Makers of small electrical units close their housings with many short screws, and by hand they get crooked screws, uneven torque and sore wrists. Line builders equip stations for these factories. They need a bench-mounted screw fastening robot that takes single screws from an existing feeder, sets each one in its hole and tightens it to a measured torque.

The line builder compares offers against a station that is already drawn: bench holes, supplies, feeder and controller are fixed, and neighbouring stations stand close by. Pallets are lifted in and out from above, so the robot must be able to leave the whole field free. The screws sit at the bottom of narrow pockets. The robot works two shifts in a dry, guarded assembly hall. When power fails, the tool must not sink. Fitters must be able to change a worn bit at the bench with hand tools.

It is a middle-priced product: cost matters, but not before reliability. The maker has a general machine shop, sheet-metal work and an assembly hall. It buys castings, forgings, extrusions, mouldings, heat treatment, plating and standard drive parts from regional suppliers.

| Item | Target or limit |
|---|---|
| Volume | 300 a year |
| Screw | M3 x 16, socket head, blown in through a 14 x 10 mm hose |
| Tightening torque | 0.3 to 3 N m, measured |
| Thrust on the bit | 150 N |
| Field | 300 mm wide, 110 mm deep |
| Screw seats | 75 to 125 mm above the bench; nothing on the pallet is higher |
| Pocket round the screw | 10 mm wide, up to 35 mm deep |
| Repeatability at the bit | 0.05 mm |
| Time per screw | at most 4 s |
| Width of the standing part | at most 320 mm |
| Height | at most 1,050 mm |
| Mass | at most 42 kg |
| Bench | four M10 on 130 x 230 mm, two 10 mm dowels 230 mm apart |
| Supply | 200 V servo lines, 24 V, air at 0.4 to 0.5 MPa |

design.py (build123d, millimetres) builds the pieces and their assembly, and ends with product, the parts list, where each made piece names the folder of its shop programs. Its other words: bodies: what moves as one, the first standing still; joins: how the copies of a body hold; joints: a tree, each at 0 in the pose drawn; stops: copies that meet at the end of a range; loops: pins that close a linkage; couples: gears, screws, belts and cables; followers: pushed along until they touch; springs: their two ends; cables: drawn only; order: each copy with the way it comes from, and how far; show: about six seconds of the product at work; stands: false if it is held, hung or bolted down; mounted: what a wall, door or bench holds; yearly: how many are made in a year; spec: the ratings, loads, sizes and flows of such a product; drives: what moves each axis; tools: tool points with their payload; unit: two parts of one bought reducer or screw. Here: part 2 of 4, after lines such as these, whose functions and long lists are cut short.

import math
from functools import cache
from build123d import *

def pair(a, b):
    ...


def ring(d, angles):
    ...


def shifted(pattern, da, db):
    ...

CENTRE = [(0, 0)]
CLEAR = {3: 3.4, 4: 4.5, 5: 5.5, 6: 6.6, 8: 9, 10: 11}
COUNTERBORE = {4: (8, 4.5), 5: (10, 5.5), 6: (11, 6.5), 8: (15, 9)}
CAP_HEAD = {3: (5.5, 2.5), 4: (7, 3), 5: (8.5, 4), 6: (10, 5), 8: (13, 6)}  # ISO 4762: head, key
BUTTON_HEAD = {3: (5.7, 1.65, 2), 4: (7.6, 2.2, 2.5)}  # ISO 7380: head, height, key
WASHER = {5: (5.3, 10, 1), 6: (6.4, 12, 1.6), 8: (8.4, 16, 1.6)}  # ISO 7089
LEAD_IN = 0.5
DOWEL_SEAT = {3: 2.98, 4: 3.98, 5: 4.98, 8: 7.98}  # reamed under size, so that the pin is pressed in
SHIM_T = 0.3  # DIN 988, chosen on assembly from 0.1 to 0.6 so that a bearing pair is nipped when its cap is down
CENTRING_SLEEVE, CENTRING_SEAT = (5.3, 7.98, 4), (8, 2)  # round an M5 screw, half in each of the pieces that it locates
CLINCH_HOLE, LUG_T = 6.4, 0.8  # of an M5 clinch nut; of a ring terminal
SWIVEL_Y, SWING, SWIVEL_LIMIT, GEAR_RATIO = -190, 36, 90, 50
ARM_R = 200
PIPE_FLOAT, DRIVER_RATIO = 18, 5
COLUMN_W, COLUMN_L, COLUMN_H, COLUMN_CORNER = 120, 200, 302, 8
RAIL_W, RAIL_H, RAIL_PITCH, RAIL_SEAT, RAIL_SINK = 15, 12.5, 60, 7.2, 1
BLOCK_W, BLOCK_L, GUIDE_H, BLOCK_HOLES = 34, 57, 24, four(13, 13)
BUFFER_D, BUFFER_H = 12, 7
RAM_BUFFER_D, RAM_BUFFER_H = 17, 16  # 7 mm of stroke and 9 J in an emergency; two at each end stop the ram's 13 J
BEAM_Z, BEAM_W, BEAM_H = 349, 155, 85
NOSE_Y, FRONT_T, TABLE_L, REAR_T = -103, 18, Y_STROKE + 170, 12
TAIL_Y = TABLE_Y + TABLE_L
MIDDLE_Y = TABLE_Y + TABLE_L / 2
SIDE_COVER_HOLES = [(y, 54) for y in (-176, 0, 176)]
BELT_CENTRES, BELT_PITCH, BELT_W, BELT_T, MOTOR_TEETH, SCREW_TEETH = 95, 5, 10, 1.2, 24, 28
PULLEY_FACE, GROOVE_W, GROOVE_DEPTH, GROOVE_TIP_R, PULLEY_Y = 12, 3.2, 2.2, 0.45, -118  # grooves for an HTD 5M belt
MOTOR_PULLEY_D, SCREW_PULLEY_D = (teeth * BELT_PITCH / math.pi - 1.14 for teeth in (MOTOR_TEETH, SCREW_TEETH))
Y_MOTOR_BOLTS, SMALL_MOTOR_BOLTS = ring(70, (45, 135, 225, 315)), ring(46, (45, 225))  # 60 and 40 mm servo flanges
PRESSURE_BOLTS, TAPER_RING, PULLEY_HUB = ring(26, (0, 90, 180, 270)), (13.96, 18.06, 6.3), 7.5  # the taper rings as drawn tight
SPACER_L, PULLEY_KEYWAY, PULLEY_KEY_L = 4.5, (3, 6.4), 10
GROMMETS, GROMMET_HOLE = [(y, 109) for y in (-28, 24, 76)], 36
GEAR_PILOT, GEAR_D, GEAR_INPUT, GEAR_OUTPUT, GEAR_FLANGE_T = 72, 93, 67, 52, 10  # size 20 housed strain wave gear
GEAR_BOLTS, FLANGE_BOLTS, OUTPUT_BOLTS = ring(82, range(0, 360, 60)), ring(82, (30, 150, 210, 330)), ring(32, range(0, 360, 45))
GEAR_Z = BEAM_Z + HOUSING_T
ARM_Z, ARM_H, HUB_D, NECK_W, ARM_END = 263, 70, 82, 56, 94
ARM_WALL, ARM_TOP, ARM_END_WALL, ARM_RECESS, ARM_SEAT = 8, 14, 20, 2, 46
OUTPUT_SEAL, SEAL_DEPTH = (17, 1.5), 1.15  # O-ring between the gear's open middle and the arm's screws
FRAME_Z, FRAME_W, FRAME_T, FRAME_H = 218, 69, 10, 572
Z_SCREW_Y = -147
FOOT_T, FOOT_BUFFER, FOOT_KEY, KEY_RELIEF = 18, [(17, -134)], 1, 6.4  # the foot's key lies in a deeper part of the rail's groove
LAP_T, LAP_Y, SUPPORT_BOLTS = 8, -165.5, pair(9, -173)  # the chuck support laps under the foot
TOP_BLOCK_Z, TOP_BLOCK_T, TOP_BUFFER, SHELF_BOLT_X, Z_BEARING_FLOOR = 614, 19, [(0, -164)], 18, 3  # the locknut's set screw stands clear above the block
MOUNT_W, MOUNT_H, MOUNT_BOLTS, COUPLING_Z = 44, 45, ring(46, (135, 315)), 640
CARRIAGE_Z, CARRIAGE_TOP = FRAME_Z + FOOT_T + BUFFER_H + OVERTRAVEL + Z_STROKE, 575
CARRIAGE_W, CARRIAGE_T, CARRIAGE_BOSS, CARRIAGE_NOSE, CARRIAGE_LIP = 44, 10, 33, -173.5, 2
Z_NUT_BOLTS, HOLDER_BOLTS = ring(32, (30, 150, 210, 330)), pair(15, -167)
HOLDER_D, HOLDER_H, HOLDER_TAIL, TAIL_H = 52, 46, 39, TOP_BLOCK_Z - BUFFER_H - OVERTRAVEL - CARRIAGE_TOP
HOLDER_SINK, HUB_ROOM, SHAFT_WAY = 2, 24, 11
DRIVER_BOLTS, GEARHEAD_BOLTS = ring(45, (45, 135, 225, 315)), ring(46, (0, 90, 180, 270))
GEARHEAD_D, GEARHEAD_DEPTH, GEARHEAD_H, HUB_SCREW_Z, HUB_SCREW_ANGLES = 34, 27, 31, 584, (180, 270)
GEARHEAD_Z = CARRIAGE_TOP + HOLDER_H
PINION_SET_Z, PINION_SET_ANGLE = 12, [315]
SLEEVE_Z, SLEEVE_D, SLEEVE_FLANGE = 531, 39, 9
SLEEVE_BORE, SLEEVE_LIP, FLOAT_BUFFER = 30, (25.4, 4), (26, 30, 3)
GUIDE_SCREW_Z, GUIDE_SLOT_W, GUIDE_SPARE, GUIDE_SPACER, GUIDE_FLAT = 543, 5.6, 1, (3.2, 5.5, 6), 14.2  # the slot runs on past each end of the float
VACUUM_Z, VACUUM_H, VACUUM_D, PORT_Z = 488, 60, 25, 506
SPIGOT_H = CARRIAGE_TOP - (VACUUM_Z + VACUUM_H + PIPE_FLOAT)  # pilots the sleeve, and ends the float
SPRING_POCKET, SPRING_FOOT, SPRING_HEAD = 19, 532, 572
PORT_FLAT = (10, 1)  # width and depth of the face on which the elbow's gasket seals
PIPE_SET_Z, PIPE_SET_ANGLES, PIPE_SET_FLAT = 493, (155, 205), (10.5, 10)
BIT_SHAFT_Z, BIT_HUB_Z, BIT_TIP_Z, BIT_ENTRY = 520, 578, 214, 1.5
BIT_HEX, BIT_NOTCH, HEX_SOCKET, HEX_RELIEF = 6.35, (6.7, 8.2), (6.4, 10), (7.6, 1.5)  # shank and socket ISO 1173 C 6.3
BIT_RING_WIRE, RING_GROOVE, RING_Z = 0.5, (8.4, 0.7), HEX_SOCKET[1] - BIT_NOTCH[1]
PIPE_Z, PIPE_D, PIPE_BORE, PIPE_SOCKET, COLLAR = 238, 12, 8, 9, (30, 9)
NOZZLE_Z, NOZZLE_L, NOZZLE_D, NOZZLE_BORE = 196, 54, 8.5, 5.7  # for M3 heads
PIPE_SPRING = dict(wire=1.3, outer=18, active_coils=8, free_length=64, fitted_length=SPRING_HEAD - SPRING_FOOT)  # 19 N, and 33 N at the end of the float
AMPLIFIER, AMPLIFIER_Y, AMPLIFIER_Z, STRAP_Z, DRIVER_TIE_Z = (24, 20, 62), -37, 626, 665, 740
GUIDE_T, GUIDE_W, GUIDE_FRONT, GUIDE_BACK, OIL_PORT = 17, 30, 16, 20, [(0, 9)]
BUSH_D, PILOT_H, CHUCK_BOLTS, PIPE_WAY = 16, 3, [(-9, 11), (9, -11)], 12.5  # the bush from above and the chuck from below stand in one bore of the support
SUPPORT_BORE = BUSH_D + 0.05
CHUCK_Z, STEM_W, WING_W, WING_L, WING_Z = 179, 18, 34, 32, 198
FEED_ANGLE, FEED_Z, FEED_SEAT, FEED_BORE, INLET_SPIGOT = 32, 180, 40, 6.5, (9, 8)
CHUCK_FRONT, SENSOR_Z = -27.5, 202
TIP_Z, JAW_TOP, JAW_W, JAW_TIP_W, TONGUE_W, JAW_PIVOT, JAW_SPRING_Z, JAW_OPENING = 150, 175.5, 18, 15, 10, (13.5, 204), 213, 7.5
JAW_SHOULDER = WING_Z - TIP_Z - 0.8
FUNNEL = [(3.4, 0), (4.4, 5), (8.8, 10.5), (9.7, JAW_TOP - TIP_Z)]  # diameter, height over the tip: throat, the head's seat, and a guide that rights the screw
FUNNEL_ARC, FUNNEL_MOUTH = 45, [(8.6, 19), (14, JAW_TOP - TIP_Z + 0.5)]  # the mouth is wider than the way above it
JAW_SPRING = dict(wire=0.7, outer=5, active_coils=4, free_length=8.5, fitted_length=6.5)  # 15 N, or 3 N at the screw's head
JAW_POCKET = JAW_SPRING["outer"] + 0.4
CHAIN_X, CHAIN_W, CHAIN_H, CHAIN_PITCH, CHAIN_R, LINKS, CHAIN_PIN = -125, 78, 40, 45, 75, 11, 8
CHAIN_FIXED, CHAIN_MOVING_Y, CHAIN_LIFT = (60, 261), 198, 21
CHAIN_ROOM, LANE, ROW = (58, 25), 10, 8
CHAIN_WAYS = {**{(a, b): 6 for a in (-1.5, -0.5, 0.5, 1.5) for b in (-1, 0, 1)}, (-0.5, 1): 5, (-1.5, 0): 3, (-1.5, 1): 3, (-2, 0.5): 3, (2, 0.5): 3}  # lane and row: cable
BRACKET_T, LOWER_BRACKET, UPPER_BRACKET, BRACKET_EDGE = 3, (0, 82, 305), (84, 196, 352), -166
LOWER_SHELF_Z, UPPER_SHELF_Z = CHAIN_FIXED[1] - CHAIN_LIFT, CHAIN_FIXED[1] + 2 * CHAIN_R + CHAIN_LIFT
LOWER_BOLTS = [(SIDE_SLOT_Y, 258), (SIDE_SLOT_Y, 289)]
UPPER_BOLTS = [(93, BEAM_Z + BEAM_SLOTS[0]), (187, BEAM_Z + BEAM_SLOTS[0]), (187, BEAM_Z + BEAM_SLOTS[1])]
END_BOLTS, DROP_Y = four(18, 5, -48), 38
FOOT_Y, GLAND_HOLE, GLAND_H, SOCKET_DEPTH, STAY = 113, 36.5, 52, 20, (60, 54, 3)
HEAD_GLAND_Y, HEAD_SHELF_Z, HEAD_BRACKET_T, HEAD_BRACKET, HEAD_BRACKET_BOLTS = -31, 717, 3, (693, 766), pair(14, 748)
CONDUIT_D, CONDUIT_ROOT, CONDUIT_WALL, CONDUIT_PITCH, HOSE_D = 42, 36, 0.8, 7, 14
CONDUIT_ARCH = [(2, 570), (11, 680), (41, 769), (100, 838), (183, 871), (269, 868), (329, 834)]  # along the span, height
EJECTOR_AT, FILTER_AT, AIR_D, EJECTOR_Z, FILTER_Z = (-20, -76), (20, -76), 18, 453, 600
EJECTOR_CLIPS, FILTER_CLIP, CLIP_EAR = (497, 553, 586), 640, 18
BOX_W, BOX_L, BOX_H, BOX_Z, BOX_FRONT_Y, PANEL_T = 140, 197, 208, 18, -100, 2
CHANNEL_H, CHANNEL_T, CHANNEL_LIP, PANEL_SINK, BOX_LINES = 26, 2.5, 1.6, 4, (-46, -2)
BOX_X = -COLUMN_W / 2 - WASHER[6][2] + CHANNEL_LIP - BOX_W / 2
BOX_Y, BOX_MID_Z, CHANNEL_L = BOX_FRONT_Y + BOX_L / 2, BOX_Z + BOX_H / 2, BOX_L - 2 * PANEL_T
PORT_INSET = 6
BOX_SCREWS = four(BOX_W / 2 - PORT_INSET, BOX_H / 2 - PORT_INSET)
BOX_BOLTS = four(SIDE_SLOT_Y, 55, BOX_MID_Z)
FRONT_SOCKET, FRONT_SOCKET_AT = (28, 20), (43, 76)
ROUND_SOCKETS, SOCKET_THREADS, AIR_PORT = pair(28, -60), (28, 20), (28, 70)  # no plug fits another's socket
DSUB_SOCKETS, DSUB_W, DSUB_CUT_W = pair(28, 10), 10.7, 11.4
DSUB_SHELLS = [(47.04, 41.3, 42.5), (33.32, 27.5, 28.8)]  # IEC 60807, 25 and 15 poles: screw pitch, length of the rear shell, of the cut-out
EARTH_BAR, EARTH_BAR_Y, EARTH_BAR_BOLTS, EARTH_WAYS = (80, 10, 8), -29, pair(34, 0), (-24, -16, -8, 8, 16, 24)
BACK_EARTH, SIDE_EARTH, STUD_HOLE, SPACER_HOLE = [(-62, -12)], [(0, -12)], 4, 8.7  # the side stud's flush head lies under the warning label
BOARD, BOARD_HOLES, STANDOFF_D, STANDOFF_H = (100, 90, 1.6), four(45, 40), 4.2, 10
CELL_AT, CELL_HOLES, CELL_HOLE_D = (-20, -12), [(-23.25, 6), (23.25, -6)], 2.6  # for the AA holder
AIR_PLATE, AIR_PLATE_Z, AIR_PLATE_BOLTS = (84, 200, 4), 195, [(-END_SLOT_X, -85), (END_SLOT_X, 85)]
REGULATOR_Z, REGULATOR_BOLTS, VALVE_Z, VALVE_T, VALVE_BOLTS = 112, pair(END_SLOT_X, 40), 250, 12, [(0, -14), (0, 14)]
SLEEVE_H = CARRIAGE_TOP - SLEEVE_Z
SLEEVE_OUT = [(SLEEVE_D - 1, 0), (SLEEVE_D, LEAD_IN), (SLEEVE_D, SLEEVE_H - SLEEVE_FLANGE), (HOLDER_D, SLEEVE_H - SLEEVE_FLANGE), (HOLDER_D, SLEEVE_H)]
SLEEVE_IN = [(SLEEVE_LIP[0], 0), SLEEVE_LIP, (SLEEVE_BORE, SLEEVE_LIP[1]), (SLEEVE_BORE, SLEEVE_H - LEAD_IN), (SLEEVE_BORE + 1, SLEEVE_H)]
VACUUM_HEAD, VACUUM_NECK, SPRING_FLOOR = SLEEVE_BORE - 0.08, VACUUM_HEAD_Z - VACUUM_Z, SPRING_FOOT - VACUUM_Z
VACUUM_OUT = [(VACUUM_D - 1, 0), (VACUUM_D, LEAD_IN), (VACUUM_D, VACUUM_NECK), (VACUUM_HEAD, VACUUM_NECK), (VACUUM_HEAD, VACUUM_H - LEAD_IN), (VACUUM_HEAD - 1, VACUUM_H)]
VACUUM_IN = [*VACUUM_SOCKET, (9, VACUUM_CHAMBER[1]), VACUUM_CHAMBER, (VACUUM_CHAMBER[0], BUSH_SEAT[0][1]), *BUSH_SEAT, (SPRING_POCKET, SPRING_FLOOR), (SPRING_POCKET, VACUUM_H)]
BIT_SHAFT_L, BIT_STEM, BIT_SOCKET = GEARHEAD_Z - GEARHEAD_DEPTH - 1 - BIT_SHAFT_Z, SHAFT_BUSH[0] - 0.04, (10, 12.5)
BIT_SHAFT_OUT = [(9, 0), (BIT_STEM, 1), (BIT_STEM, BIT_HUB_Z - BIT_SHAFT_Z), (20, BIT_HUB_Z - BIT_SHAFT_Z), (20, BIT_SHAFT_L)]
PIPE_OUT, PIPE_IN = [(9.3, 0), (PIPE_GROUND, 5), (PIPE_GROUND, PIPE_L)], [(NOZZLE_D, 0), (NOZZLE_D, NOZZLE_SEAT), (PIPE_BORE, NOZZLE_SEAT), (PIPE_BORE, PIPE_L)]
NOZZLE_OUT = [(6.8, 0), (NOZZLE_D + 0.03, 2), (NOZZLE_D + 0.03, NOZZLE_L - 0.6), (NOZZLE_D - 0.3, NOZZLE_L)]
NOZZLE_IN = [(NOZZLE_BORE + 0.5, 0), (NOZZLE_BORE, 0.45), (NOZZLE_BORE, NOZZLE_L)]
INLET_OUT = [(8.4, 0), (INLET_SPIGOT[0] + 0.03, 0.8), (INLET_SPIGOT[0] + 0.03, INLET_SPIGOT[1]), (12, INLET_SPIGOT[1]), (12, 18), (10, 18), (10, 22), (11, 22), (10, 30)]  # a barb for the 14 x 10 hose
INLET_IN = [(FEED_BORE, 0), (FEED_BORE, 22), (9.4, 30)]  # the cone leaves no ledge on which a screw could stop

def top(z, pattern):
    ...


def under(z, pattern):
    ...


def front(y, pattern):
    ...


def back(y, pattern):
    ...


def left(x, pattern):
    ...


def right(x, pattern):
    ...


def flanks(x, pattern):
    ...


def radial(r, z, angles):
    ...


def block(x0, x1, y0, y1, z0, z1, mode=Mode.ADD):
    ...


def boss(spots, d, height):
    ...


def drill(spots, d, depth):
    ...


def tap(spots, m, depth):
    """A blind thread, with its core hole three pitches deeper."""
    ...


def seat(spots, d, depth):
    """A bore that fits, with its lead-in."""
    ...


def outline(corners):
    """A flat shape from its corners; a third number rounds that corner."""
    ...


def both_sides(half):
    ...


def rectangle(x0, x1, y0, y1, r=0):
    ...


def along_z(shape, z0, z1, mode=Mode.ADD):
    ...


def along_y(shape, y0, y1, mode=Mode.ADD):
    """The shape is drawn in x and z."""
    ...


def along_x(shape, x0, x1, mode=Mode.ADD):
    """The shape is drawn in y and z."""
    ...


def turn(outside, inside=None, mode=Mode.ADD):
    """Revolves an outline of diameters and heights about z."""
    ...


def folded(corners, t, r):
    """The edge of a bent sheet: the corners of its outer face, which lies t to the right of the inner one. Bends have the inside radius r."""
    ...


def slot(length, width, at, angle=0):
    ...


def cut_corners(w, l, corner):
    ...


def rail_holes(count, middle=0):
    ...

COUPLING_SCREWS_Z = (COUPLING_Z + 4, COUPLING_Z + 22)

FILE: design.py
# ======== Driver and chuck

def make_driver_holder():
    bolts = shifted(HOLDER_BOLTS, 0, ARM_R)
    with BuildPart() as holder:
        with BuildSketch() as plan:
            Circle(HOLDER_D / 2)
            with Locations((0, HOLDER_TAIL / 2)):
                Rectangle(CARRIAGE_W, HOLDER_TAIL)
            fillet([v for v in plan.vertices() if 1 < v.Y < HOLDER_TAIL - 1], 10)
            fillet(plan.vertices().group_by(Axis.Y)[-1], 2)
        extrude(amount=TAIL_H)
        boss(top(0, CENTRE), HOLDER_D, HOLDER_H)
        seat(top(HOLDER_H, CENTRE), GEARHEAD_D, GEARHEAD_DEPTH + 1)
        boss(under(0, CENTRE), SLEEVE_BORE - 0.04, SPIGOT_H)
        drill(top(HOLDER_H, CENTRE), HUB_ROOM, GEARHEAD_Z - BIT_HUB_Z + 1)
        drill(top(HOLDER_H, CENTRE), SHAFT_WAY, HOLDER_H + SPIGOT_H)
        drill(under(-SPIGOT_H, CENTRE), SPRING_POCKET, SPRING_HEAD - CARRIAGE_TOP + SPIGOT_H)
        tap(top(HOLDER_H, GEARHEAD_BOLTS) + under(0, DRIVER_BOLTS), 3, 8.5)
        drill(top(TAIL_H, bolts), CLEAR[5], TAIL_H)
        drill(top(TAIL_H, bolts), COUNTERBORE[5][0], HOLDER_SINK)
        seat(under(0, bolts), *CENTRING_SEAT)
        drill(left(-HOLDER_D / 2, [(0, HUB_SCREW_Z - CARRIAGE_TOP)]), 6.5, 16)
    return holder.part


def make_driver_sleeve():
    """The vacuum holder's head slides in it, and hangs on a urethane ring on its lip; the slot only keeps the holder from turning."""
    with BuildPart() as sleeve:
        turn(SLEEVE_OUT, SLEEVE_IN)
        drill(top(SLEEVE_H, DRIVER_BOLTS), CLEAR[3], SLEEVE_FLANGE)
        along_y(slot(PIPE_FLOAT + 2 * GUIDE_SPARE + GUIDE_SLOT_W, GUIDE_SLOT_W, (0, GUIDE_SCREW_Z - SLEEVE_Z + PIPE_FLOAT / 2), 90), -SLEEVE_D / 2, -10, Mode.SUBTRACT)
    return sleeve.part


def make_vacuum_holder():
    """Its bronze bush steadies the bit shaft, and seals it by the narrow gap between them."""
    (flat_w, flat), port, (set_x, set_h) = PORT_FLAT, PORT_Z - VACUUM_Z, PIPE_SET_FLAT
    with BuildPart() as holder:
        turn(VACUUM_OUT, VACUUM_IN)
        block(-flat_w, flat_w, -VACUUM_D, flat - VACUUM_D / 2, port - flat_w / 2, port + flat_w / 2, Mode.SUBTRACT)
        block(-flat_w, flat_w, -VACUUM_D, -GUIDE_FLAT, VACUUM_NECK, VACUUM_H, Mode.SUBTRACT)
        block(-VACUUM_D, -set_x, -flat_w, flat_w, 0, set_h, Mode.SUBTRACT)
        drill(radial(VACUUM_D / 2, port, [270]), 5, 9)
        drill(radial(GUIDE_FLAT, GUIDE_SCREW_Z - VACUUM_Z, [270]), 3, 6)
        drill(radial(VACUUM_D / 2, PIPE_SET_Z - VACUUM_Z, PIPE_SET_ANGLES), 3, 7.5)
    return holder.part


def make_bit_shaft():
    """Drives the bit by its hexagon, both ways, and pushes it with the socket's floor; a snap ring keeps it in."""
    across, depth = HEX_SOCKET
    with BuildPart() as shaft:
        turn(BIT_SHAFT_OUT)
        seat(top(BIT_SHAFT_L, CENTRE), *BIT_SOCKET)
        turn([(across + 1, 0), (across, 0.85)], mode=Mode.SUBTRACT)
        along_z(hexagon(across), 0, depth, Mode.SUBTRACT)
        drill(top(depth, CENTRE), *HEX_RELIEF)
        drill(top(RING_Z + RING_GROOVE[1] / 2, CENTRE), *RING_GROOVE)
        drill(radial(10, HUB_SCREW_Z - BIT_SHAFT_Z, HUB_SCREW_ANGLES), 5, 6)
    return shaft.part


def make_suction_pipe():
    with BuildPart() as pipe:
        turn(PIPE_OUT, PIPE_IN)
    return pipe.part


def make_nozzle():
    with BuildPart() as nozzle:
        turn(NOZZLE_OUT, NOZZLE_IN)
    return nozzle.part


def make_inlet_tube():
    with BuildPart() as tube:
        turn(INLET_OUT, INLET_IN)
    return tube.part


def coil(spring):
    with BuildPart() as tube:
        boss(top(0, CENTRE), spring["outer"], spring["fitted_length"])
        drill(top(spring["fitted_length"], CENTRE), spring["outer"] - 2 * spring["wire"], spring["fitted_length"])
    return tube.part


def make_pipe_spring():
    return coil(PIPE_SPRING)


def make_jaw_spring():
    return coil(JAW_SPRING)


def make_pipe_guide():
    x = GUIDE_W / 2
    with BuildPart() as guide:
        along_z(outline(both_sides([(x - 3, -GUIDE_FRONT), (x, 3 - GUIDE_FRONT), (x, GUIDE_BACK - 3), (x - 3, GUIDE_BACK)])), 0, GUIDE_T)
        seat(top(GUIDE_T, CENTRE), BUSH_D, GUIDE_T)
        drill(top(GUIDE_T, CHUCK_BOLTS), CLEAR[4], GUIDE_T)
        drill(front(-GUIDE_FRONT, OIL_PORT), 3, GUIDE_FRONT)
    return guide.part


def make_chuck_support():
    """To change the bit, the pipe is let down and the bit pulled from its socket. The support then comes off forward with guide, chuck, pipe and bit; two sleeves put it back in line."""
    x, tail, bolts = GUIDE_W / 2, LAP_Y + ARM_R - 0.5, top(LAP_T, shifted(SUPPORT_BOLTS, 0, ARM_R))
    with BuildPart() as support:
        along_z(outline(both_sides([(x - 3, -GUIDE_FRONT), (x, 3 - GUIDE_FRONT), (x, tail)])), 0, FOOT_T)
        block(-x, x, GUIDE_BACK, tail, LAP_T, FOOT_T, Mode.SUBTRACT)
        seat(top(FOOT_T, CENTRE) + under(0, CENTRE), SUPPORT_BORE, FOOT_T)
        drill(top(FOOT_T, CHUCK_BOLTS), CLEAR[4], FOOT_T)
        seat(bolts, *CENTRING_SEAT)
        drill(bolts, CLEAR[5], LAP_T)
    return support.part


def feed_spot(distance, z0=0):
    """A place on the slanted way by which the screw comes in."""
    return Pos(0, 0, FEED_Z - z0) * Rot(FEED_ANGLE, 0, 0) * Pos(0, 0, distance)


def make_chuck_body():
    h, wing, mouth, slope = FRAME_Z - CHUCK_Z, WING_Z - CHUCK_Z, feed_spot(FEED_SEAT, CHUCK_Z).position, math.tan(math.radians(FEED_ANGLE))
    side = [(JAW_W / 2, 0), (WING_L / 2, wing), (WING_L / 2, h), (mouth.Y + (h - mouth.Z) / slope, h), (CHUCK_FRONT, mouth.Z + (CHUCK_FRONT - mouth.Y) * slope), (CHUCK_FRONT, wing), (-JAW_W / 2, 0)]
    with BuildPart() as body:
        along_x(outline(side), -WING_W / 2, WING_W / 2)
        for s in (-1, 1):
            for y0, y1, z1 in ((-40, 40, wing), (-40, -WING_L / 2, h), (-TONGUE_W / 2 - 0.1, TONGUE_W / 2 + 0.1, h)):
                block(s * STEM_W / 2, s * WING_W / 2, y0, y1, 0, z1, Mode.SUBTRACT)
        boss(top(h, CENTRE), BUSH_D, PILOT_H)
        drill(top(h + PILOT_H, CENTRE), PIPE_WAY, h + PILOT_H)
        drill([feed_spot(FEED_SEAT, CHUCK_Z)], FEED_BORE, FEED_SEAT - 4)
        drill([feed_spot(FEED_SEAT, CHUCK_Z)], *INLET_SPIGOT)
        with Locations(feed_spot(FEED_SEAT - INLET_SPIGOT[1], CHUCK_Z)):  # the drill's point
            Cone(0, INLET_SPIGOT[0] / 2, 0.3 * INLET_SPIGOT[0], align=(Align.CENTER, Align.CENTER, Align.MAX), mode=Mode.SUBTRACT)
        tap(top(h, CHUCK_BOLTS), 4, 6.5)
        drill(front(-WING_L / 2, pair(JAW_PIVOT[0], JAW_PIVOT[1] - CHUCK_Z)), DOWEL_SEAT[3], WING_L)
        tap(front(CHUCK_FRONT, [(0, SENSOR_Z - CHUCK_Z)]), 3, 5)
        drill(back(WING_L / 2, [(0, SENSOR_Z - CHUCK_Z)]), 3, WING_L / 2)  # for blowing dirt out
    return body.part


def funnel_section(d):
    """A jaw's half of the funnel: an arc, and a tangent flat from each of its ends to the split.
    The nozzle bears on the flats and never on a face that looks across the jaw's way, so it cams the jaw open even when dry."""
    (x, y), lip = ring(d, [FUNNEL_ARC])[0], d / 2 / math.sin(math.radians(FUNNEL_ARC))
    with BuildSketch(mode=Mode.PRIVATE) as section:
        with BuildLine():
            ThreePointArc((x, -y), (d / 2, 0), (x, y))
            Polyline((x, y), (0, lip), (0, -lip), (x, -y))
        make_face()
    return section.sketch


def make_jaw(stock=0):
    """Hangs on its pin; the spring above the pin shuts it against the chuck's stem. Stock stands on the flanks of its tongue, which are ground."""
    stem, shoulder, step, crown, pivot = STEM_W / 2, JAW_SHOULDER, JAW_TOP - TIP_Z, FRAME_Z - TIP_Z - 1, JAW_PIVOT[1] - TIP_Z
    side = [(0.05, 0), (6.5, 0), (WING_W / 2, shoulder - 2), (WING_W / 2, crown), (stem + 2, crown), (stem + 2, pivot + 4), (stem, pivot - 4), (stem, step, 3.2), (0.05, step)]
    with BuildPart() as jaw:
        along_y(outline(side), -JAW_W / 2, JAW_W / 2)
        for s in (-1, 1):
            block(0, WING_W, s * (TONGUE_W / 2 + stock), s * JAW_W, shoulder, crown, Mode.SUBTRACT)
            along_x(outline([(s * JAW_TIP_W / 2, 0), (s * JAW_W / 2, step), (s * JAW_W / 2, 0)]), 0, WING_W, Mode.SUBTRACT)
        loft([Pos(0, 0, h) * funnel_section(d) for d, h in FUNNEL], ruled=True, mode=Mode.SUBTRACT)
        turn(FUNNEL_MOUTH, mode=Mode.SUBTRACT)
        drill(front(-JAW_W / 2, [(JAW_PIVOT[0], pivot)]), 3.1, JAW_W)
        drill(left(stem, [(0, JAW_SPRING_Z - TIP_Z)]), JAW_POCKET, JAW_SPRING["fitted_length"])
    return jaw.part


# ======== Brackets and relay box

def make_lower_chain_bracket():
    (y0, y1, z1), edge, t = LOWER_BRACKET, BRACKET_EDGE + COLUMN_W / 2, BRACKET_T
    middle = CHAIN_X + COLUMN_W / 2
    with BuildPart() as bracket:
        along_y(folded([(edge, -t), (0, -t), (0, z1 - LOWER_SHELF_Z)], t, t), y0, y1)
        drill(left(-t, shifted(LOWER_BOLTS, 0, -LOWER_SHELF_Z)), CLEAR[6], t)
        drill(top(0, shifted(END_BOLTS, middle, CHAIN_FIXED[0])), CLINCH_HOLE, t)
        along_z(rectangle(middle - 24, middle + 24, DROP_Y - 14, DROP_Y + 17, 8), -t, 0, Mode.SUBTRACT)
    return bracket.part


def make_upper_chain_bracket():
    (y0, y1, z0), edge, t = UPPER_BRACKET, BRACKET_EDGE + BEAM_W / 2, BRACKET_T
    middle, (screw_y, screw_h) = CHAIN_X + BEAM_W / 2, SIDE_COVER_HOLES[1]
    with BuildPart() as bracket:
        along_y(folded([(0, z0 - UPPER_SHELF_Z), (0, t), (edge, t)], t, t), y0, y1)
        drill(left(-t, shifted(UPPER_BOLTS, 0, -UPPER_SHELF_Z)), CLEAR[4], t)
        drill(left(-t, [(MIDDLE_Y + screw_y, BEAM_Z + screw_h - UPPER_SHELF_Z)]), 8, t)
        drill(top(t, shifted(END_BOLTS, middle, CHAIN_MOVING_Y)), CLINCH_HOLE, t)
        drill(top(t, [(middle, FOOT_Y)]), GLAND_HOLE, t)
    return bracket.part


def make_conduit_stay():
    """Two posts beside the conduit's foot, to which hose and cables can be tied."""
    w, h, t = STAY
    with BuildPart() as stay:
        along_y(folded([(-w / 2 - 12, h - t), (-w / 2, h - t), (-w / 2, 0), (w / 2, 0), (w / 2, h - t), (w / 2 + 12, h - t)], t, t), -9, 9)
        boss(top(0, CENTRE), 48, t)
        drill(top(t, CENTRE), GLAND_HOLE, t)
    return stay.part


def make_conduit_bracket():
    (z0, z1), t, x, gland = (z - HEAD_SHELF_Z for z in HEAD_BRACKET), HEAD_BRACKET_T, FRAME_W / 2, HEAD_GLAND_Y + ARM_END
    with BuildPart() as bracket:
        along_x(folded([(0, z1), (0, -t), (gland + 27, -t)], t, t), -26, 26)
        along_z(folded([(-x, 17), (-x, 0), (0, 0)], t, t), 6, z1)
        block(-x, t - x, 2 * t + 1, 17, z0, 6)
        drill(back(t, shifted(HEAD_BRACKET_BOLTS, 0, -HEAD_SHELF_Z)), CLEAR[4], t)
        drill(top(0, [(0, gland)]), GLAND_HOLE, t)
    return bracket.part


def channel_section():
    x, groove = BOX_W / 2, BOX_W / 2 - CHANNEL_LIP
    inner = groove - PANEL_T - 0.2
    half = [(x, 0, 3), (x, CHANNEL_H), (groove, CHANNEL_H), (groove, CHANNEL_H - PANEL_SINK), (inner, CHANNEL_H - PANEL_SINK), (inner, CHANNEL_H), (inner - CHANNEL_LIP, CHANNEL_H),
            (inner - CHANNEL_LIP, CHANNEL_H - PANEL_SINK - 2), (x - CHANNEL_T, CHANNEL_H - PANEL_SINK - 4), (x - CHANNEL_T, 10.5, 1), (x - 10.5, 10.5, 3), (x - 10.5, CHANNEL_T, 1)]
    with BuildSketch(mode=Mode.PRIVATE) as section:
        add(outline(both_sides(half)))
        with Locations(*pair(x - PORT_INSET, PORT_INSET)):
            Circle(1.65, mode=Mode.SUBTRACT)
        for line in BOX_LINES:
            add(outline([(-line - 0.8, 0), (-line + 0.8, 0), (-line, 0.6)]), mode=Mode.SUBTRACT)
    return section.sketch


def box_channel(cable_hole):
    ports = pair(BOX_W / 2 - PORT_INSET, PORT_INSET)
    with BuildPart() as channel:
        along_y(channel_section(), -CHANNEL_L / 2, CHANNEL_L / 2)
        drill(front(-CHANNEL_L / 2, ports) + back(CHANNEL_L / 2, ports), 4, 10)
        if cable_hole:
            drill(under(0, [(BOX_X - CHAIN_X, DROP_Y - BOX_Y)]), GROMMET_HOLE, CHANNEL_T)
    return channel.part


def make_box_floor():
    return box_channel(False)


def make_box_roof():
    return box_channel(True)


PANEL_H = BOX_H - 2 * (CHANNEL_H - PANEL_SINK)


def side_panel(stud):
    along_z(rectangle(-CHANNEL_L / 2, CHANNEL_L / 2, -PANEL_H / 2, PANEL_H / 2, 1), 0, PANEL_T)
    drill(top(PANEL_T, stud), STUD_HOLE, PANEL_T)


def make_box_side():
    with BuildPart() as panel:
        side_panel(SIDE_EARTH)
    return panel.part


def make_box_back():
    with BuildPart() as panel:
        side_panel(BACK_EARTH)
        drill(top(PANEL_T, shifted(BOX_BOLTS, BOX_Y, -BOX_MID_Z)), SPACER_HOLE, PANEL_T)
        drill(top(PANEL_T, BOARD_HOLES), STANDOFF_D, PANEL_T)
    return panel.part


def end_panel():
    along_z(rectangle(-BOX_W / 2, BOX_W / 2, -BOX_H / 2, BOX_H / 2, 3), 0, PANEL_T)
    drill(top(PANEL_T, BOX_SCREWS), CLEAR[4], PANEL_T)


def make_box_front():
    (w, h), (x, y) = FRONT_SOCKET, FRONT_SOCKET_AT
    with BuildPart() as panel:
        end_panel()
        along_z(rectangle(x - w / 2 + 2, x + w / 2 - 2, y - h / 2 + 2, y + h / 2 - 2, 1), 0, PANEL_T, Mode.SUBTRACT)
    return panel.part


DSUB_BOLTS = [(x, y + s * shell[0] / 2) for (x, y), shell in zip(DSUB_SOCKETS, DSUB_SHELLS) for s in (-1, 1)]


def make_box_rear():
    with BuildPart() as panel:
        end_panel()
        for at, m in zip(ROUND_SOCKETS, SOCKET_THREADS):
            drill(top(PANEL_T, [at]), m + 0.5, PANEL_T)
        drill(top(PANEL_T, [AIR_PORT]), 16, PANEL_T)
        drill(top(PANEL_T, shifted(EARTH_BAR_BOLTS + CENTRE, 0, EARTH_BAR_Y)), CLEAR[4], PANEL_T)
        for (x, y), (pitch, _, length) in zip(DSUB_SOCKETS, DSUB_SHELLS):
            along_z(rectangle(x - DSUB_CUT_W / 2, x + DSUB_CUT_W / 2, y - length / 2, y + length / 2, 2), 0, PANEL_T, Mode.SUBTRACT)
            along_z(slot(pitch + CLEAR[3], CLEAR[3], (x, y), 90), 0, PANEL_T, Mode.SUBTRACT)
    return panel.part


def make_junction_board():
    w, h, t = BOARD
    with BuildPart() as board:
        block(-w / 2, w / 2, -h / 2, h / 2, 0, t)
        drill(top(t, BOARD_HOLES), 3.2, t)
        drill(top(t, shifted(CELL_HOLES, *CELL_AT)), CELL_HOLE_D, t)
    return board.part


AIR_TAPS = shifted(REGULATOR_BOLTS, 0, REGULATOR_Z - AIR_PLATE_Z) + shifted(VALVE_BOLTS, 0, VALVE_Z - AIR_PLATE_Z)


def make_air_plate():
    w, h, t = AIR_PLATE
    with BuildPart() as plate:
        along_y(rectangle(-w / 2, w / 2, -h / 2, h / 2, 4), 0, t)
        drill(back(t, AIR_PLATE_BOLTS), CLEAR[6], t)
        drill(back(t, AIR_TAPS), 4, t)
    return plate.part


# ======== Bought parts

def hexagon(across):
    with BuildSketch(mode=Mode.PRIVATE) as shape:
        RegularPolygon(across / 2, 6, major_radius=False)
    return shape.sketch


@cache
def make_screw(standard, m, length):
    tip = min(0.12 * m, 0.6)
    shank = [(m - 2 * tip, -length), (m, tip - length), (m, 0)]
    with BuildPart() as screw:
        if standard == "ISO4762":
            (d, key), h = CAP_HEAD[m], m
            turn(shank + [(d, 0), (d, 0.9 * h), (0.9 * d, h)])
        elif standard == "ISO7380":
            d, h, key = BUTTON_HEAD[m]
            turn(shank + [(d, 0), (d, 0.15 * h), (0.91 * d, 0.4 * h), (0.41 * d, h)])
        else:
            h, key = 0, m / 2
            turn(shank)
        along_z(hexagon(key), h - (0.55 * h or m / 2), h, Mode.SUBTRACT)
    return screw.part


@cache
def make_ring(bore, d, h):
    with BuildPart() as part:
        turn([(d, 0), (d, h)], [(bore, 0), (bore, h)])
    return part.part


@cache
def make_dowel(d, length):
    with BuildPart() as pin:
        turn([(0.8 * d, 0), (d, 0.1 * d), (d, length - 0.1 * d), (0.8 * d, length)])
    return pin.part


def make_nut(m, across, h):
    with BuildPart() as nut:
        along_z(hexagon(across), 0, h)
        turn([(across, 0), (1.16 * across, 0.18 * h), (1.16 * across, 0.82 * h), (across, h)], [(m, 0), (m, h)], Mode.INTERSECT)
    return nut.part


def make_locknut(m, nose, d, across, h):
    """For a ball screw's bearings; its own set screw and brass pad lock it on the thread."""
    with BuildPart() as nut:
        turn([(nose, 0), (nose, 1), (d, 1), (d, h)], [(m, 0), (m, h)])
        along_z(rectangle(-across / 2, across / 2, -across / 2, across / 2), 0, h, Mode.INTERSECT)
        drill(radial(d / 2, (h + 1) / 2, [45]), 1.5, 2)
    return nut.part

def make_taper_ring():
    """Slit, so that the pressure screws' force goes into the grip and not into stretching the rings."""
    bore, d, h = TAPER_RING
    with BuildPart() as rings:
        turn([(d, 0), (d, h)], [(bore, 0), (bore, h)])
        block(0, d, -0.5, 0.5, 0, h, Mode.SUBTRACT)
    return rings.part


def make_clinch_nut():
    with BuildPart() as nut:
        turn([(CLINCH_HOLE, -0.9), (CLINCH_HOLE, 0), (8.7, 0), (8.7, 2)], [(5, -0.9), (5, 2)])
    return nut.part


def make_o_ring(bore, cord):
    with BuildPart() as seal:
        Torus((bore + cord) / 2, cord / 2)
    return seal.part


def make_key(length):
    with BuildPart() as key:
        along_x(slot(length, 3, (0, 0), 90), 0, 3)
    return key.part


def raceway(bore, d, w, edge, play=0):
    shoulder = bore + 0.32 * (d - bore) + play
    return [(shoulder, edge), (shoulder, 0.3 * w), (shoulder - 1.2, w / 2), (shoulder, 0.7 * w), (shoulder, w - edge)]


def make_inner_ring(bore, d, w):
    with BuildPart() as inner:
        turn(raceway(bore, d, w, 0), [(bore, 0), (bore, w)])
    return inner.part


def make_outer_ring(bore, d, w):
    """With its balls and shields, which stand back from the rings' faces."""
    land = d - 0.25 * (d - bore)
    with BuildPart() as outer:
        turn([(d, 0), (d, w)], [(land, 0), (land, 0.3), *raceway(bore, d, w, 0.3, 0.06), (land, w - 0.3), (land, w)])
    return outer.part


def make_slot_nut(m, w, length, t, room=0):
    """Where it has room under it, a sprung ball presses it against the slot's lips, so that it stays in an upright slot."""
    with BuildPart() as nut:
        along_z(rectangle(-length / 2, length / 2, -w / 2, w / 2, 1), -t, 0)
        if room:
            with Locations((length / 2 - room - 0.5, 0, -t)):
                Sphere(room)
        drill(top(0, CENTRE), m, t)
    return nut.part


def make_buffer():
    with BuildPart() as buffer:
        turn([(4, -6), (4, 0), (BUFFER_D, 0), (BUFFER_D, BUFFER_H - 1), (BUFFER_D - 2, BUFFER_H)])
    return buffer.part


def make_ram_buffer():
    d, h = RAM_BUFFER_D, RAM_BUFFER_H
    with BuildPart() as buffer:
        turn([(4, -6), (4, 0), (12, 0), (d, 0.35 * h), (d, 0.65 * h), (12, h)])
        drill(top(h, CENTRE), 8, h - 5)
    return buffer.part


def make_press_in_washer():
    with BuildPart() as washer:
        turn([(SPACER_HOLE + 0.04, -PANEL_T), (SPACER_HOLE + 0.04, 0), (12, 0), (12, WASHER[6][2])], [(CLEAR[6], -PANEL_T), (CLEAR[6], WASHER[6][2])])
    return washer.part


def make_stud():
    with BuildPart() as stud:
        turn([(4, 0), (4, 7.5), (3.1, 8)])
    return stud.part


def rail_section(play=0):
    x = RAIL_W / 2 + play
    return outline(both_sides([(x, 0), (x, 5), (x - 1.5, 6.5), (x - 1.5, 8), (x, 9.5), (x, RAIL_H - 1 + play), (x - 1, RAIL_H + play)]))


def make_rail(length, holes):
    with BuildPart() as rail:
        along_y(rail_section(), -length / 2, length / 2)
        drill(top(RAIL_H, rail_holes(holes)), CLEAR[4], RAIL_H)
        drill(top(RAIL_H, rail_holes(holes)), 7.5, RAIL_H - RAIL_SEAT)
    return rail.part


def make_guide_block():
    x = BLOCK_W / 2
    with BuildPart() as runner:
        block(-x, x, -20, 20, 4.5, GUIDE_H)
        block(0.5 - x, x - 0.5, -BLOCK_L / 2, BLOCK_L / 2, 4.5, GUIDE_H - 0.6)  # end caps with wipers
        along_y(rail_section(0.04), -BLOCK_L / 2, BLOCK_L / 2, Mode.SUBTRACT)
        drill(top(GUIDE_H, BLOCK_HOLES), 4, 8)
    return runner.part


Y_SHOULDER = NOSE_Y + 16 + SHIM_T


def make_y_ball_screw():
    """z runs forward from the shoulder at the fixed bearing."""
    tail, pulley = Y_SHOULDER - TAIL_Y, Y_SHOULDER - PULLEY_Y
    with BuildPart() as screw:
        turn([(9, tail - 7.5), (10.01, tail - 7), (10.01, tail), (13, tail), (15, tail + 1), (15, 0), (12, 0), (12, pulley), (9.98, pulley), (9.98, pulley + PULLEY_FACE - LEAD_IN), (9, pulley + PULLEY_FACE)])
        along_x(slot(PULLEY_KEY_L, 3, (0, pulley + PULLEY_FACE / 2), 90), 3.2, 6, Mode.SUBTRACT)
    return screw.part


def make_z_ball_screw():
    """z runs up from the shoulder at the fixed bearing."""
    tail = FRAME_Z + FOOT_T - TOP_BLOCK_Z - Z_BEARING_FLOOR
    with BuildPart() as screw:
        turn([(5, tail - 8), (6.007, tail - 7.5), (6.007, tail), (9.5, tail), (12, tail + 1.5), (12, 0), (8, 0), (8, 21), (6, 21), (6, 32.5), (5, 33)])  # the tail seat is m5
    return screw.part


def make_ball_nut(screw_d, d, length, flange_d, flange_t, flats, bolts, m):
    with BuildPart() as nut:
        turn([(d - 1, -length), (d - 0.03, LEAD_IN - length), (d - 0.03, 0), (flange_d, 0), (flange_d, flange_t)], [(screw_d + 0.06, -length), (screw_d + 0.06, flange_t)])
        along_z(rectangle(-flange_d, flange_d, -flats / 2, flats / 2), -length, flange_t, Mode.INTERSECT)
        drill(top(flange_t, bolts), CLEAR[m], flange_t)
    return nut.part


def make_belt():
    def loop(more):
        a, b = SCREW_PULLEY_D / 2 + more, MOTOR_PULLEY_D / 2 + more
        s = (a - b) / BELT_CENTRES
        c = math.sqrt(1 - s * s)
        with BuildSketch(mode=Mode.PRIVATE) as shape:
            Circle(a)
            with Locations((0, BELT_CENTRES)):
                Circle(b)
            add(outline(both_sides([(a * c, a * s), (b * c, BELT_CENTRES + b * s)])))
        return shape.sketch
    with BuildPart() as belt:
        along_z(loop(BELT_T), 0, BELT_W)
        along_z(loop(0.02), 0, BELT_W, Mode.SUBTRACT)
    return belt.part


# Servo motors: flange, its thickness, pilot, its height, shaft, its length, bolt circle, bolt, length of the stator, of the encoder
SERVO_200 = (60, 6, 50, 3, 14, 30, 70, 5, 72, 28)
SERVO_100 = (40, 5, 30, 2.5, 8, 25, 46, 4, 62, 24)
SERVO_DRIVER = (40, 5, 30, 2.5, 8, 25, 46, 4, 80, 40)
BRAKE_L, PLUG = 28, (10, 12, 16)


def servo_section(servo):
    side, bolt_circle, m = servo[0], servo[6], servo[7]
    notch = bolt_circle / 2 / math.sqrt(2) - CAP_HEAD[m][0] / 2 - 0.4
    quarter = [(side / 2, notch, 1), (notch, notch, 3), (notch, side / 2, 1)]
    return outline(both_sides([(x, -y, r) for x, y, r in quarter[::-1]] + quarter))


def servo_plug(side, way, z):
    block(-side / 2 - PLUG[0], 1 - side / 2, way * 1, way * PLUG[1], z - PLUG[2], z)


def make_servo(servo):
    """Flange on z = 0, shaft toward -z, power plug on the -x side."""
    side, flange_t, pilot, pilot_h, shaft, _, bolt_circle, m, length, _ = servo
    with BuildPart() as motor:
        along_z(rectangle(-side / 2, side / 2, -side / 2, side / 2, 3), 0, flange_t)
        along_z(servo_section(servo), flange_t, length)
        boss(under(0, CENTRE), pilot - 0.03, pilot_h)
        servo_plug(side, -1, length - 2)
        drill(top(flange_t, ring(bolt_circle, (45, 135, 225, 315))), CLEAR[m], flange_t)
        drill(top(length, CENTRE), shaft + 0.06, length + pilot_h)
        drill(top(length - 10, CENTRE), side / 2 + 1, length - 20)
    return motor.part


def make_rotor(servo, more=0, keyed=False):
    side, _, _, _, shaft, shaft_l, _, _, length, _ = servo
    end = length + more
    with BuildPart() as rotor:
        turn([(shaft - 1, -shaft_l), (shaft, LEAD_IN - shaft_l), (shaft, 10.05), (side / 2, 10.05), (side / 2, length - 10.05), (shaft, length - 10.05),
              (shaft, end + 6), (side / 2, end + 6), (side / 2, end + 7)])  # magnets, and the code disc at the far end
        if keyed:
            along_x(slot(14, 3, (0, -15), 90), shaft / 2 - 1.8, shaft, Mode.SUBTRACT)
    return rotor.part


def make_encoder(servo):
    side, length = servo[0], servo[9]
    with BuildPart() as encoder:
        along_z(servo_section(servo), 0, length)
        servo_plug(side, 1, length - 4)
        drill(under(0, CENTRE), side / 2 + 4, length - 8)
    return encoder.part


def make_brake():
    with BuildPart() as brake:
        along_z(servo_section(SERVO_100), 0, BRAKE_L)
        drill(top(BRAKE_L, CENTRE), SERVO_100[4] + 0.5, BRAKE_L)
    return brake.part


def make_coupling():
    with BuildPart() as coupling:
        turn([(19, 0), (19, 9), (15, 9), (15, 17), (19, 17), (19, 26)], [(6, 0), (6, 11.5), (8, 11.5), (8, 26)])
        for z in (0, 17):
            block(0, 10, -0.4, 0.4, z, z + 9, Mode.SUBTRACT)
        spots = front(-4, [(6, z - COUPLING_Z) for z in COUPLING_SCREWS_Z])
        drill([spot * Pos(0, 0, 6) for spot in spots], 6, 6)
        drill(spots, CLEAR[3], 4)
        drill(spots, 3, 12)
    return coupling.part


OUTPUT_Z = ARM_Z + ARM_H - ARM_RECESS - GEAR_Z


def make_gear_housing():
    """Circular spline, and outer ring of the cross-roller bearing with its lip seal; z = 0 is the face that bears on the swivel housing."""
    low, bore = OUTPUT_Z + 5, GEAR_OUTPUT + 0.04
    with BuildPart() as gear:
        turn([(GEAR_PILOT - 1, low), (GEAR_PILOT - 0.03, low + LEAD_IN), (GEAR_PILOT - 0.03, 0), (GEAR_D, 0), (GEAR_D, GEAR_FLANGE_T), (74, GEAR_FLANGE_T), (74, GEAR_FLANGE_T - SEAL_DEPTH),
              (70, GEAR_FLANGE_T - SEAL_DEPTH), (70, GEAR_FLANGE_T), (GEAR_INPUT - 0.03, GEAR_FLANGE_T), (GEAR_INPUT - 0.03, GEAR_FLANGE_T + 3)],
             [(bore, low), (bore, low + 3.95), (60.1, low + 8), (bore, low + 12.05), (bore, 2), (50.6, 2), (50.6, GEAR_FLANGE_T + 3)])
        boss(under(low, ring(63, range(15, 360, 30))), 5.5, 2.5)
        drill(top(GEAR_FLANGE_T, GEAR_BOLTS + FLANGE_BOLTS), 5, GEAR_FLANGE_T)
    return gear.part


def make_flexspline():
    d, low = GEAR_OUTPUT - 0.03, OUTPUT_Z + 5
    with BuildPart() as output:
        turn([(d - 1, OUTPUT_Z), (d, OUTPUT_Z + LEAD_IN), (d, low + 4), (59.95, low + 8), (d, low + 12), (d, -12), (50.4, -12), (50.4, 9.5)], [(14, OUTPUT_Z), (14, -11), (49, -11), (49, 9.5)])
        drill(under(OUTPUT_Z, OUTPUT_BOLTS), 6, 12)
    return output.part


GENERATOR_SET_ANGLES = (90, 180)


def make_wave_generator():
    with BuildPart() as generator:
        turn([(18, -3), (18, 3), (48.9, 3), (48.9, 9), (18, 9), (18, 15.5)], [(8.02, -3), (8.02, 15.5)])
        block(0, 5.4, -1.5, 1.5, -3, 15.5, Mode.SUBTRACT)
        drill(radial(9, 0, GENERATOR_SET_ANGLES), 3, 6)
    return generator.part


def make_gearhead():
    """The driver's planetary reducer, whose ring gear reacts on a torque transducer."""
    h = GEARHEAD_H
    with BuildPart() as case:
        turn([(GEARHEAD_D - 1, -GEARHEAD_DEPTH), (GEARHEAD_D - 0.03, LEAD_IN - GEARHEAD_DEPTH), (GEARHEAD_D - 0.03, 0), (HOLDER_D, 0), (HOLDER_D, 4), (37, 4), (37, h - 8)])
        along_z(rectangle(-20, 20, -20, 20, 3), h - 8, h)
        turn([(10.06, -GEARHEAD_DEPTH), (10.06, -23.05), (29.1, -23.05), (29.1, -4.95), (14.1, -4.95), (14.1, 1.95), (18.2, 1.95), (18.2, h - 3), (30, h - 3), (30, h)], mode=Mode.SUBTRACT)
        drill(top(4, GEARHEAD_BOLTS), CLEAR[3], 4)
        drill(top(h, SMALL_MOTOR_BOLTS), 4, 8)
        drill(radial(19, PINION_SET_Z, PINION_SET_ANGLE), 4.5, 11)  # reaches the pinion's set screw
    return case.part


def make_sun_pinion():
    """Its hub is keyed to the motor's shaft."""
    end = GEARHEAD_H - 7
    with BuildPart() as pinion:
        turn([(8, -15), (8, 2), (18, 2), (18, end)])
        drill(top(end, CENTRE), 8.02, 19)
        block(-1.5, 1.5, 0, 5.4, end - 19, end, Mode.SUBTRACT)
        drill(radial(9, PINION_SET_Z, PINION_SET_ANGLE), 3, 6)
    return pinion.part


def make_planet_carrier():
    end = BIT_SHAFT_Z + BIT_SHAFT_L - BIT_SOCKET[1] - GEARHEAD_Z  # its end bears on the socket's floor and takes the thrust
    with BuildPart() as carrier:
        turn([(9, end), (9.98, end + LEAD_IN), (9.98, -23), (29, -23), (29, -5)])
        drill(top(-5, CENTRE), 8.1, 11)
        drill(radial(6, HUB_SCREW_Z - GEARHEAD_Z, HUB_SCREW_ANGLES), 9, 1.5)  # flats for the set screws
    return carrier.part


def make_bit():
    """2.5 hexagon with a chamfered tip. A land just above it runs in the nozzle, which centres bit and screw alike; three flats on the land leave the air 7 mm2."""
    length, land, (notch_d, notch) = BIT_SHAFT_Z + HEX_SOCKET[1] - BIT_TIP_Z, NOZZLE_BORE - 0.06, BIT_NOTCH
    with BuildPart() as bit:
        along_z(hexagon(2.46), 0, 4)
        along_z(hexagon(BIT_HEX), length - 20, length)
        turn([(2, 0), (3, 0.5), (7.2, length - 20), (7.2, length - notch - 0.8), (notch_d, length - notch - 0.3), (notch_d, length - notch + 0.3), (7.2, length - notch + 0.8), (7.2, length - 1), (5.8, length)],
             mode=Mode.INTERSECT)
        turn([(2.9, 4), (3.5, 6), (land, 7), (land, 13), (3.5, 14), (3.5, 60), (5.5, 66), (5.5, length - 20)])
        with Locations((0, 0, 10)), PolarLocations(3, 3):
            Box(2, 6, 10, mode=Mode.SUBTRACT)
    return bit.part


def make_bit_ring():
    with BuildPart() as snap:
        Torus((BIT_NOTCH[0] + BIT_RING_WIRE) / 2, BIT_RING_WIRE / 2)
        block(-0.5, 0.5, 0, 5, -1, 1, Mode.SUBTRACT)
    return snap.part


def make_pipe_collar():
    d, h = COLLAR
    with BuildPart() as collar:
        turn([(d - 1, 0), (d, 0.5), (d, h - 0.5), (d - 1, h)], [(PIPE_D, 0), (PIPE_D, h)])
        block(-0.5, 0.5, -d, 0, 0, h, Mode.SUBTRACT)
        drill(left(-15, [(-10, h / 2)]), 6, 10)
        drill(left(-5, [(-10, h / 2)]), CLEAR[3], 5)
        drill(left(0, [(-10, h / 2)]), 3, 15)
    return collar.part


def make_elbow():
    """Push-in elbow, M5 toward -z and its tube port toward +y."""
    with BuildPart() as elbow:
        turn([(5, -5), (5, 0), (9, 0), (9, 22)])
        along_z(hexagon(9), 1, 5)
        boss(back(0, [(0, 17)]), 11, 11)
        drill(top(17, CENTRE), 3, 22)
        drill(back(11, [(0, 17)]), 6, 12)
    return elbow.part


def make_amplifier():
    w, depth, h = AMPLIFIER
    with BuildPart() as amplifier:
        along_z(rectangle(-w / 2, w / 2, -depth / 2, depth / 2, 3), 0, h)
        block(-4, 4, 0, -AMPLIFIER_Y - SERVO_DRIVER[0] / 2, STRAP_Z - AMPLIFIER_Z - 5, STRAP_Z - AMPLIFIER_Z + 12)
    return amplifier.part


def make_amplifier_plug():
    with BuildPart() as plug:
        turn([(8, 0), (8, 4), (11, 4), (11, 16), (9, 17), (9, 28), (6, 31)])
    return plug.part


def band(corners, t, width):
    """A strap drawn tight round these corners."""
    with BuildPart() as strap:
        with BuildSketch() as loop:
            add(corners)
            offset(amount=t)
            add(corners, mode=Mode.SUBTRACT)
        extrude(amount=width / 2, both=True)
    return strap.part


def make_amplifier_tie():
    w, depth, _ = AMPLIFIER
    return band(outline(both_sides([(w / 2, AMPLIFIER_Y - depth / 2), (20, -20), (20, 12.5), (12.5, 20)])), 1, 5)


def make_driver_tie():
    """Holds the cables to the driver, so that the loop doesn't pull on their plugs."""
    return band(outline([(20, -12.5), (20, 12.5), (12.5, 20), (-12.5, 20), (-20, 12.5), (-39, -17, 3), (-21, -33, 3), (12.5, -20)]), 1, 5)


def make_bundle_tie():
    """Round four cables."""
    with BuildPart() as tie:
        add(band(rectangle(-6.7, 6.7, -6.7, 6.7, 3), 1, 3.6))
        block(-2.5, 2.5, 7, 11.5, -3, 3)
    return tie.part


def make_cable_clip():
    with BuildPart() as clip:
        block(-5, 5, -5, 5, 0, 1)
        block(-3, 3, -3, 3, 0, 5)
        drill(right(3, [(0, 3)]), 3, 6)
        block(-3, 3, -1, 1, 3, 5, Mode.SUBTRACT)
    return clip.part


def make_screw_sensor():
    """Looks through the gap between chuck and jaws, and sees each screw drop by."""
    with BuildPart() as sensor:
        block(-6, 6, -2, 0, -34, 5)
        block(-5, 5, 0, 14, -38, -22)
        boss(back(14, [(0, (CHUCK_Z + JAW_TOP) / 2 - SENSOR_Z)]), 3, 1)
        drill(front(-2, CENTRE), CLEAR[3], 2)
    return sensor.part


def make_ejector():
    with BuildPart() as ejector:
        turn([(14, 0), (AIR_D, 3), (AIR_D, 38), (13, 38), (13, 41), (AIR_D, 41), (AIR_D, 68), (14, 68), (14, 74), (AIR_D, 74), (AIR_D, 82), (15, 82), (15, 88), (AIR_D, 88), (AIR_D, 160), (13, 166)])
        boss(right(0, [(0, 117)]), 10, 16)
    return ejector.part


def make_ejector_fitting():
    with BuildPart() as fitting:
        along_z(hexagon(14), 0, 9)
        turn([(12, 9), (12, 14), (10, 14), (10, 17)])
        drill(top(17, CENTRE), 6, 12)
    return fitting.part


def make_vacuum_switch():
    with BuildPart() as switch:
        along_z(rectangle(-5, 5, 0, 9, 2), 0, 27)
        boss(top(27, [(0, 5)]), 5, 8)
    return switch.part


def make_filter():
    with BuildPart() as bowl:
        turn([(11, 0), (11, 9), (AIR_D, 10), (AIR_D, 62), (11, 63), (11, 72)])
        drill(top(72, CENTRE) + under(0, CENTRE), 6, 9)
    return bowl.part


def make_pipe_clip():
    foot = -ARM_END - EJECTOR_AT[1]
    with BuildPart() as clip:
        boss(top(-4, CENTRE), AIR_D + 3, 8)
        block(-3, 3, foot, 0, -4, 4)
        block(-3, CLIP_EAR + 5, foot, foot + 3, -4, 4)
        drill(top(4, CENTRE), AIR_D, 8)
        block(-5.5, 5.5, 0, AIR_D, -4, 4, Mode.SUBTRACT)
        drill(back(foot + 3, [(CLIP_EAR, 0)]), CLEAR[4], 3)
    return clip.part


def make_grommet(d, hole, sheet, bore):
    """The sheet lies from z = -sheet to 0."""
    with BuildPart() as grommet:
        turn([(hole + 2, -sheet - 2), (hole + 4, -sheet), (hole, -sheet), (hole, 0), (d, 0), (d, 2), (d - 3, 4), (hole, 4), (hole - 3, 2.5)],
             [(hole - 4, -sheet - 2), (hole - 4, 1), (bore, 1), (bore, 2.5)])
    return grommet.part


def chain_plate(first):
    """One layer of a link's side: round about the pin at the origin, and hollow about the other."""
    r, way = CHAIN_H / 2, 1 if first else -1
    with BuildSketch(mode=Mode.PRIVATE) as plate:
        Circle(r)
        add(outline([(0, -r), (way * 37, -r), (way * 29, r), (0, r)]))
        with Locations((way * CHAIN_PITCH, 0)):
            Circle(r + 0.3, mode=Mode.SUBTRACT)
    return plate.sketch


def make_chain_link():
    """From the eyes at the origin to the pins, one pitch along y; it bends toward +z."""
    x, r, middle = CHAIN_W / 2, CHAIN_H / 2, CHAIN_PITCH / 2
    with BuildPart() as link:
        for s in (-1, 1):
            along_x(chain_plate(True), s * (x - 4), s * x)
            along_x(Pos(CHAIN_PITCH, 0) * chain_plate(False), s * CHAIN_ROOM[0] / 2, s * (x - 4.2))
            block(s * (x - 5), s * (x - 3), middle - 2, middle + 2, -r, r)
            block(8 - x, x - 8, middle - 5, middle + 12, s * CHAIN_ROOM[1] / 2, s * r)
        boss(flanks(x - 5, [(CHAIN_PITCH, 0)]), CHAIN_PIN, 4.5)
        drill(flanks(x, CENTRE), CHAIN_PIN + 0.2, 4)
    return link.part


def make_cable_clamp():
    """A split rubber block, squeezed between a link's crossbars, that grips each cable."""
    w, h = CHAIN_ROOM
    with BuildPart() as clamp:
        block(-w / 2, w / 2, CHAIN_PITCH / 2 - 2, CHAIN_PITCH / 2 + 8, -h / 2 - 0.3, h / 2 + 0.3)
        for (a, b), d in CHAIN_WAYS.items():
            drill(back(CHAIN_PITCH / 2 + 8, [(LANE * a, -ROW * b)]), d, 10)
    return clamp.part


def chain_end(cheek_x):
    with BuildPart() as end:
        for s in (-1, 1):
            along_x(outline([(-60, -CHAIN_LIFT), (-24, -CHAIN_LIFT), (-18, -17), (16, -17, 15), (16, 17, 15), (-14, 17, 10), (-60, 4 - CHAIN_LIFT)]), s * (cheek_x - 2), s * cheek_x)
        block(-cheek_x, cheek_x, -60, -37, -CHAIN_LIFT, 2 - CHAIN_LIFT)
        drill(top(2 - CHAIN_LIFT, END_BOLTS), CLEAR[5], 2)
    return end.part


def make_fixed_end():
    with BuildPart() as end:
        add(chain_end(CHAIN_W / 2 - 4.2))
        boss(flanks(CHAIN_W / 2 - 5, CENTRE), CHAIN_PIN, 5)
    return end.part


def make_moving_end():
    with BuildPart() as end:
        add(chain_end(CHAIN_W / 2 - 2))
        drill(flanks(CHAIN_W / 2, CENTRE), CHAIN_PIN + 0.2, 5)
    return end.part


def chain_pins(travel=0):
    """y and z of each pin, with the ram that far forward: a straight run, a half circle, and a straight run back."""
    y0, z0 = CHAIN_FIXED

    def solve(low, high, too_far):
        for _ in range(40):
            middle = (low + high) / 2
            low, high = (low, middle) if too_far(middle) else (middle, high)
        return low

    def laid(run):
        def point(s):
            angle = min(max((s - run) / CHAIN_R, 0), math.pi)
            return y0 + min(s, run) + CHAIN_R * math.sin(angle) - max(s - run - math.pi * CHAIN_R, 0), z0 + CHAIN_R * (1 - math.cos(angle))
        steps = [0]
        for _ in range(LINKS):
            steps.append(solve(steps[-1], steps[-1] + 2 * CHAIN_PITCH, lambda s: math.dist(point(s), point(steps[-1])) > CHAIN_PITCH))
        return [point(s) for s in steps]

    return laid(solve(0, LINKS * CHAIN_PITCH, lambda run: laid(run)[-1][0] > CHAIN_MOVING_Y - travel))


def chain_bends(travel=0):
    pins = chain_pins(travel)
    slopes = [0] + [abs(math.degrees(math.atan2(b[1] - a[1], b[0] - a[0]))) for a, b in zip(pins, pins[1:])] + [180]
    return [b - a for a, b in zip(slopes, slopes[1:])]


def make_gland():
    """The fixed part of a swivelling conduit fitting, M36."""
    with BuildPart() as gland:
        turn([(36, -20), (36, 0), (47, 0), (47, 6), (35.9, 6), (35.9, 18), (39.9, 18), (39.9, 22)], [(28, -20), (28, 22)])
    return gland.part


def make_conduit_socket():
    floor = GLAND_H - SOCKET_DEPTH
    with BuildPart() as socket:
        turn([(45, 6.05), (45, 36), (48, 36), (48, GLAND_H - 1), (46, GLAND_H)],
             [(36, 6.05), (36, 17.95), (40, 17.95), (40, 22.05), (30, 22.05), (30, floor), (CONDUIT_D, floor), (CONDUIT_D, floor + 4), (CONDUIT_D - 1, floor + 4.1), (CONDUIT_D - 1, floor + 5),
              (CONDUIT_D, floor + 6.5), (CONDUIT_D, GLAND_H)])  # the bead catches in the first corrugation
        with Locations((0, 0, 21.05)), PolarLocations(23, 8):
            Box(2, 3, 30)
        with Locations((0, 0, 44)), PolarLocations(24, 4, 45):
            Box(3, 12, 6, mode=Mode.SUBTRACT)  # windows of the locking clip
    return socket.part


def make_gland_nut():
    with BuildPart() as nut:
        along_z(cut_corners(41, 41, 12), 0, 17)
        drill(top(17, CENTRE), 36, 17)
    return nut.part


ARM_FRAME = Pos(0, SWIVEL_Y, 0) * Rot(0, 0, SWING)
BIT_FRAME = ARM_FRAME * Pos(0, -ARM_R, 0)
Z_SCREW_FRAME = ARM_FRAME * Pos(0, Z_SCREW_Y, 0)
FOOT_GLAND = Pos(CHAIN_X, FOOT_Y, UPPER_SHELF_Z + BRACKET_T + STAY[2])
HEAD_GLAND = ARM_FRAME * Pos(0, HEAD_GLAND_Y, HEAD_SHELF_Z)
SPAN = Vector(*list(HEAD_GLAND.position - FOOT_GLAND.position)[:2])
CONDUIT_FRAME = Pos(CHAIN_X, FOOT_Y, 0) * Rot(0, 0, math.degrees(math.atan2(SPAN.Y, SPAN.X)))


@cache
def conduit_path():
    start, end = (Vector(x, 0, gland.position.Z + GLAND_H) for x, gland in ((0, FOOT_GLAND), (SPAN.length, HEAD_GLAND)))
    down = Vector(0, 0, -SOCKET_DEPTH)
    arch = Edge.make_spline([start, *(Vector(x, 0, z) for x, z in CONDUIT_ARCH), end], tangents=[Vector(0, 0, 1), Vector(0, 0, -1)])
    return Wire([Edge.make_line(start + down, start), arch, Edge.make_line(end, end + down)])


def conduit_spot(fraction):
    """A section of the conduit: z along it, x square to the plane of its arch."""
    return Plane(conduit_path().position_at(fraction), (0, 1, 0), conduit_path().tangent_at(fraction))
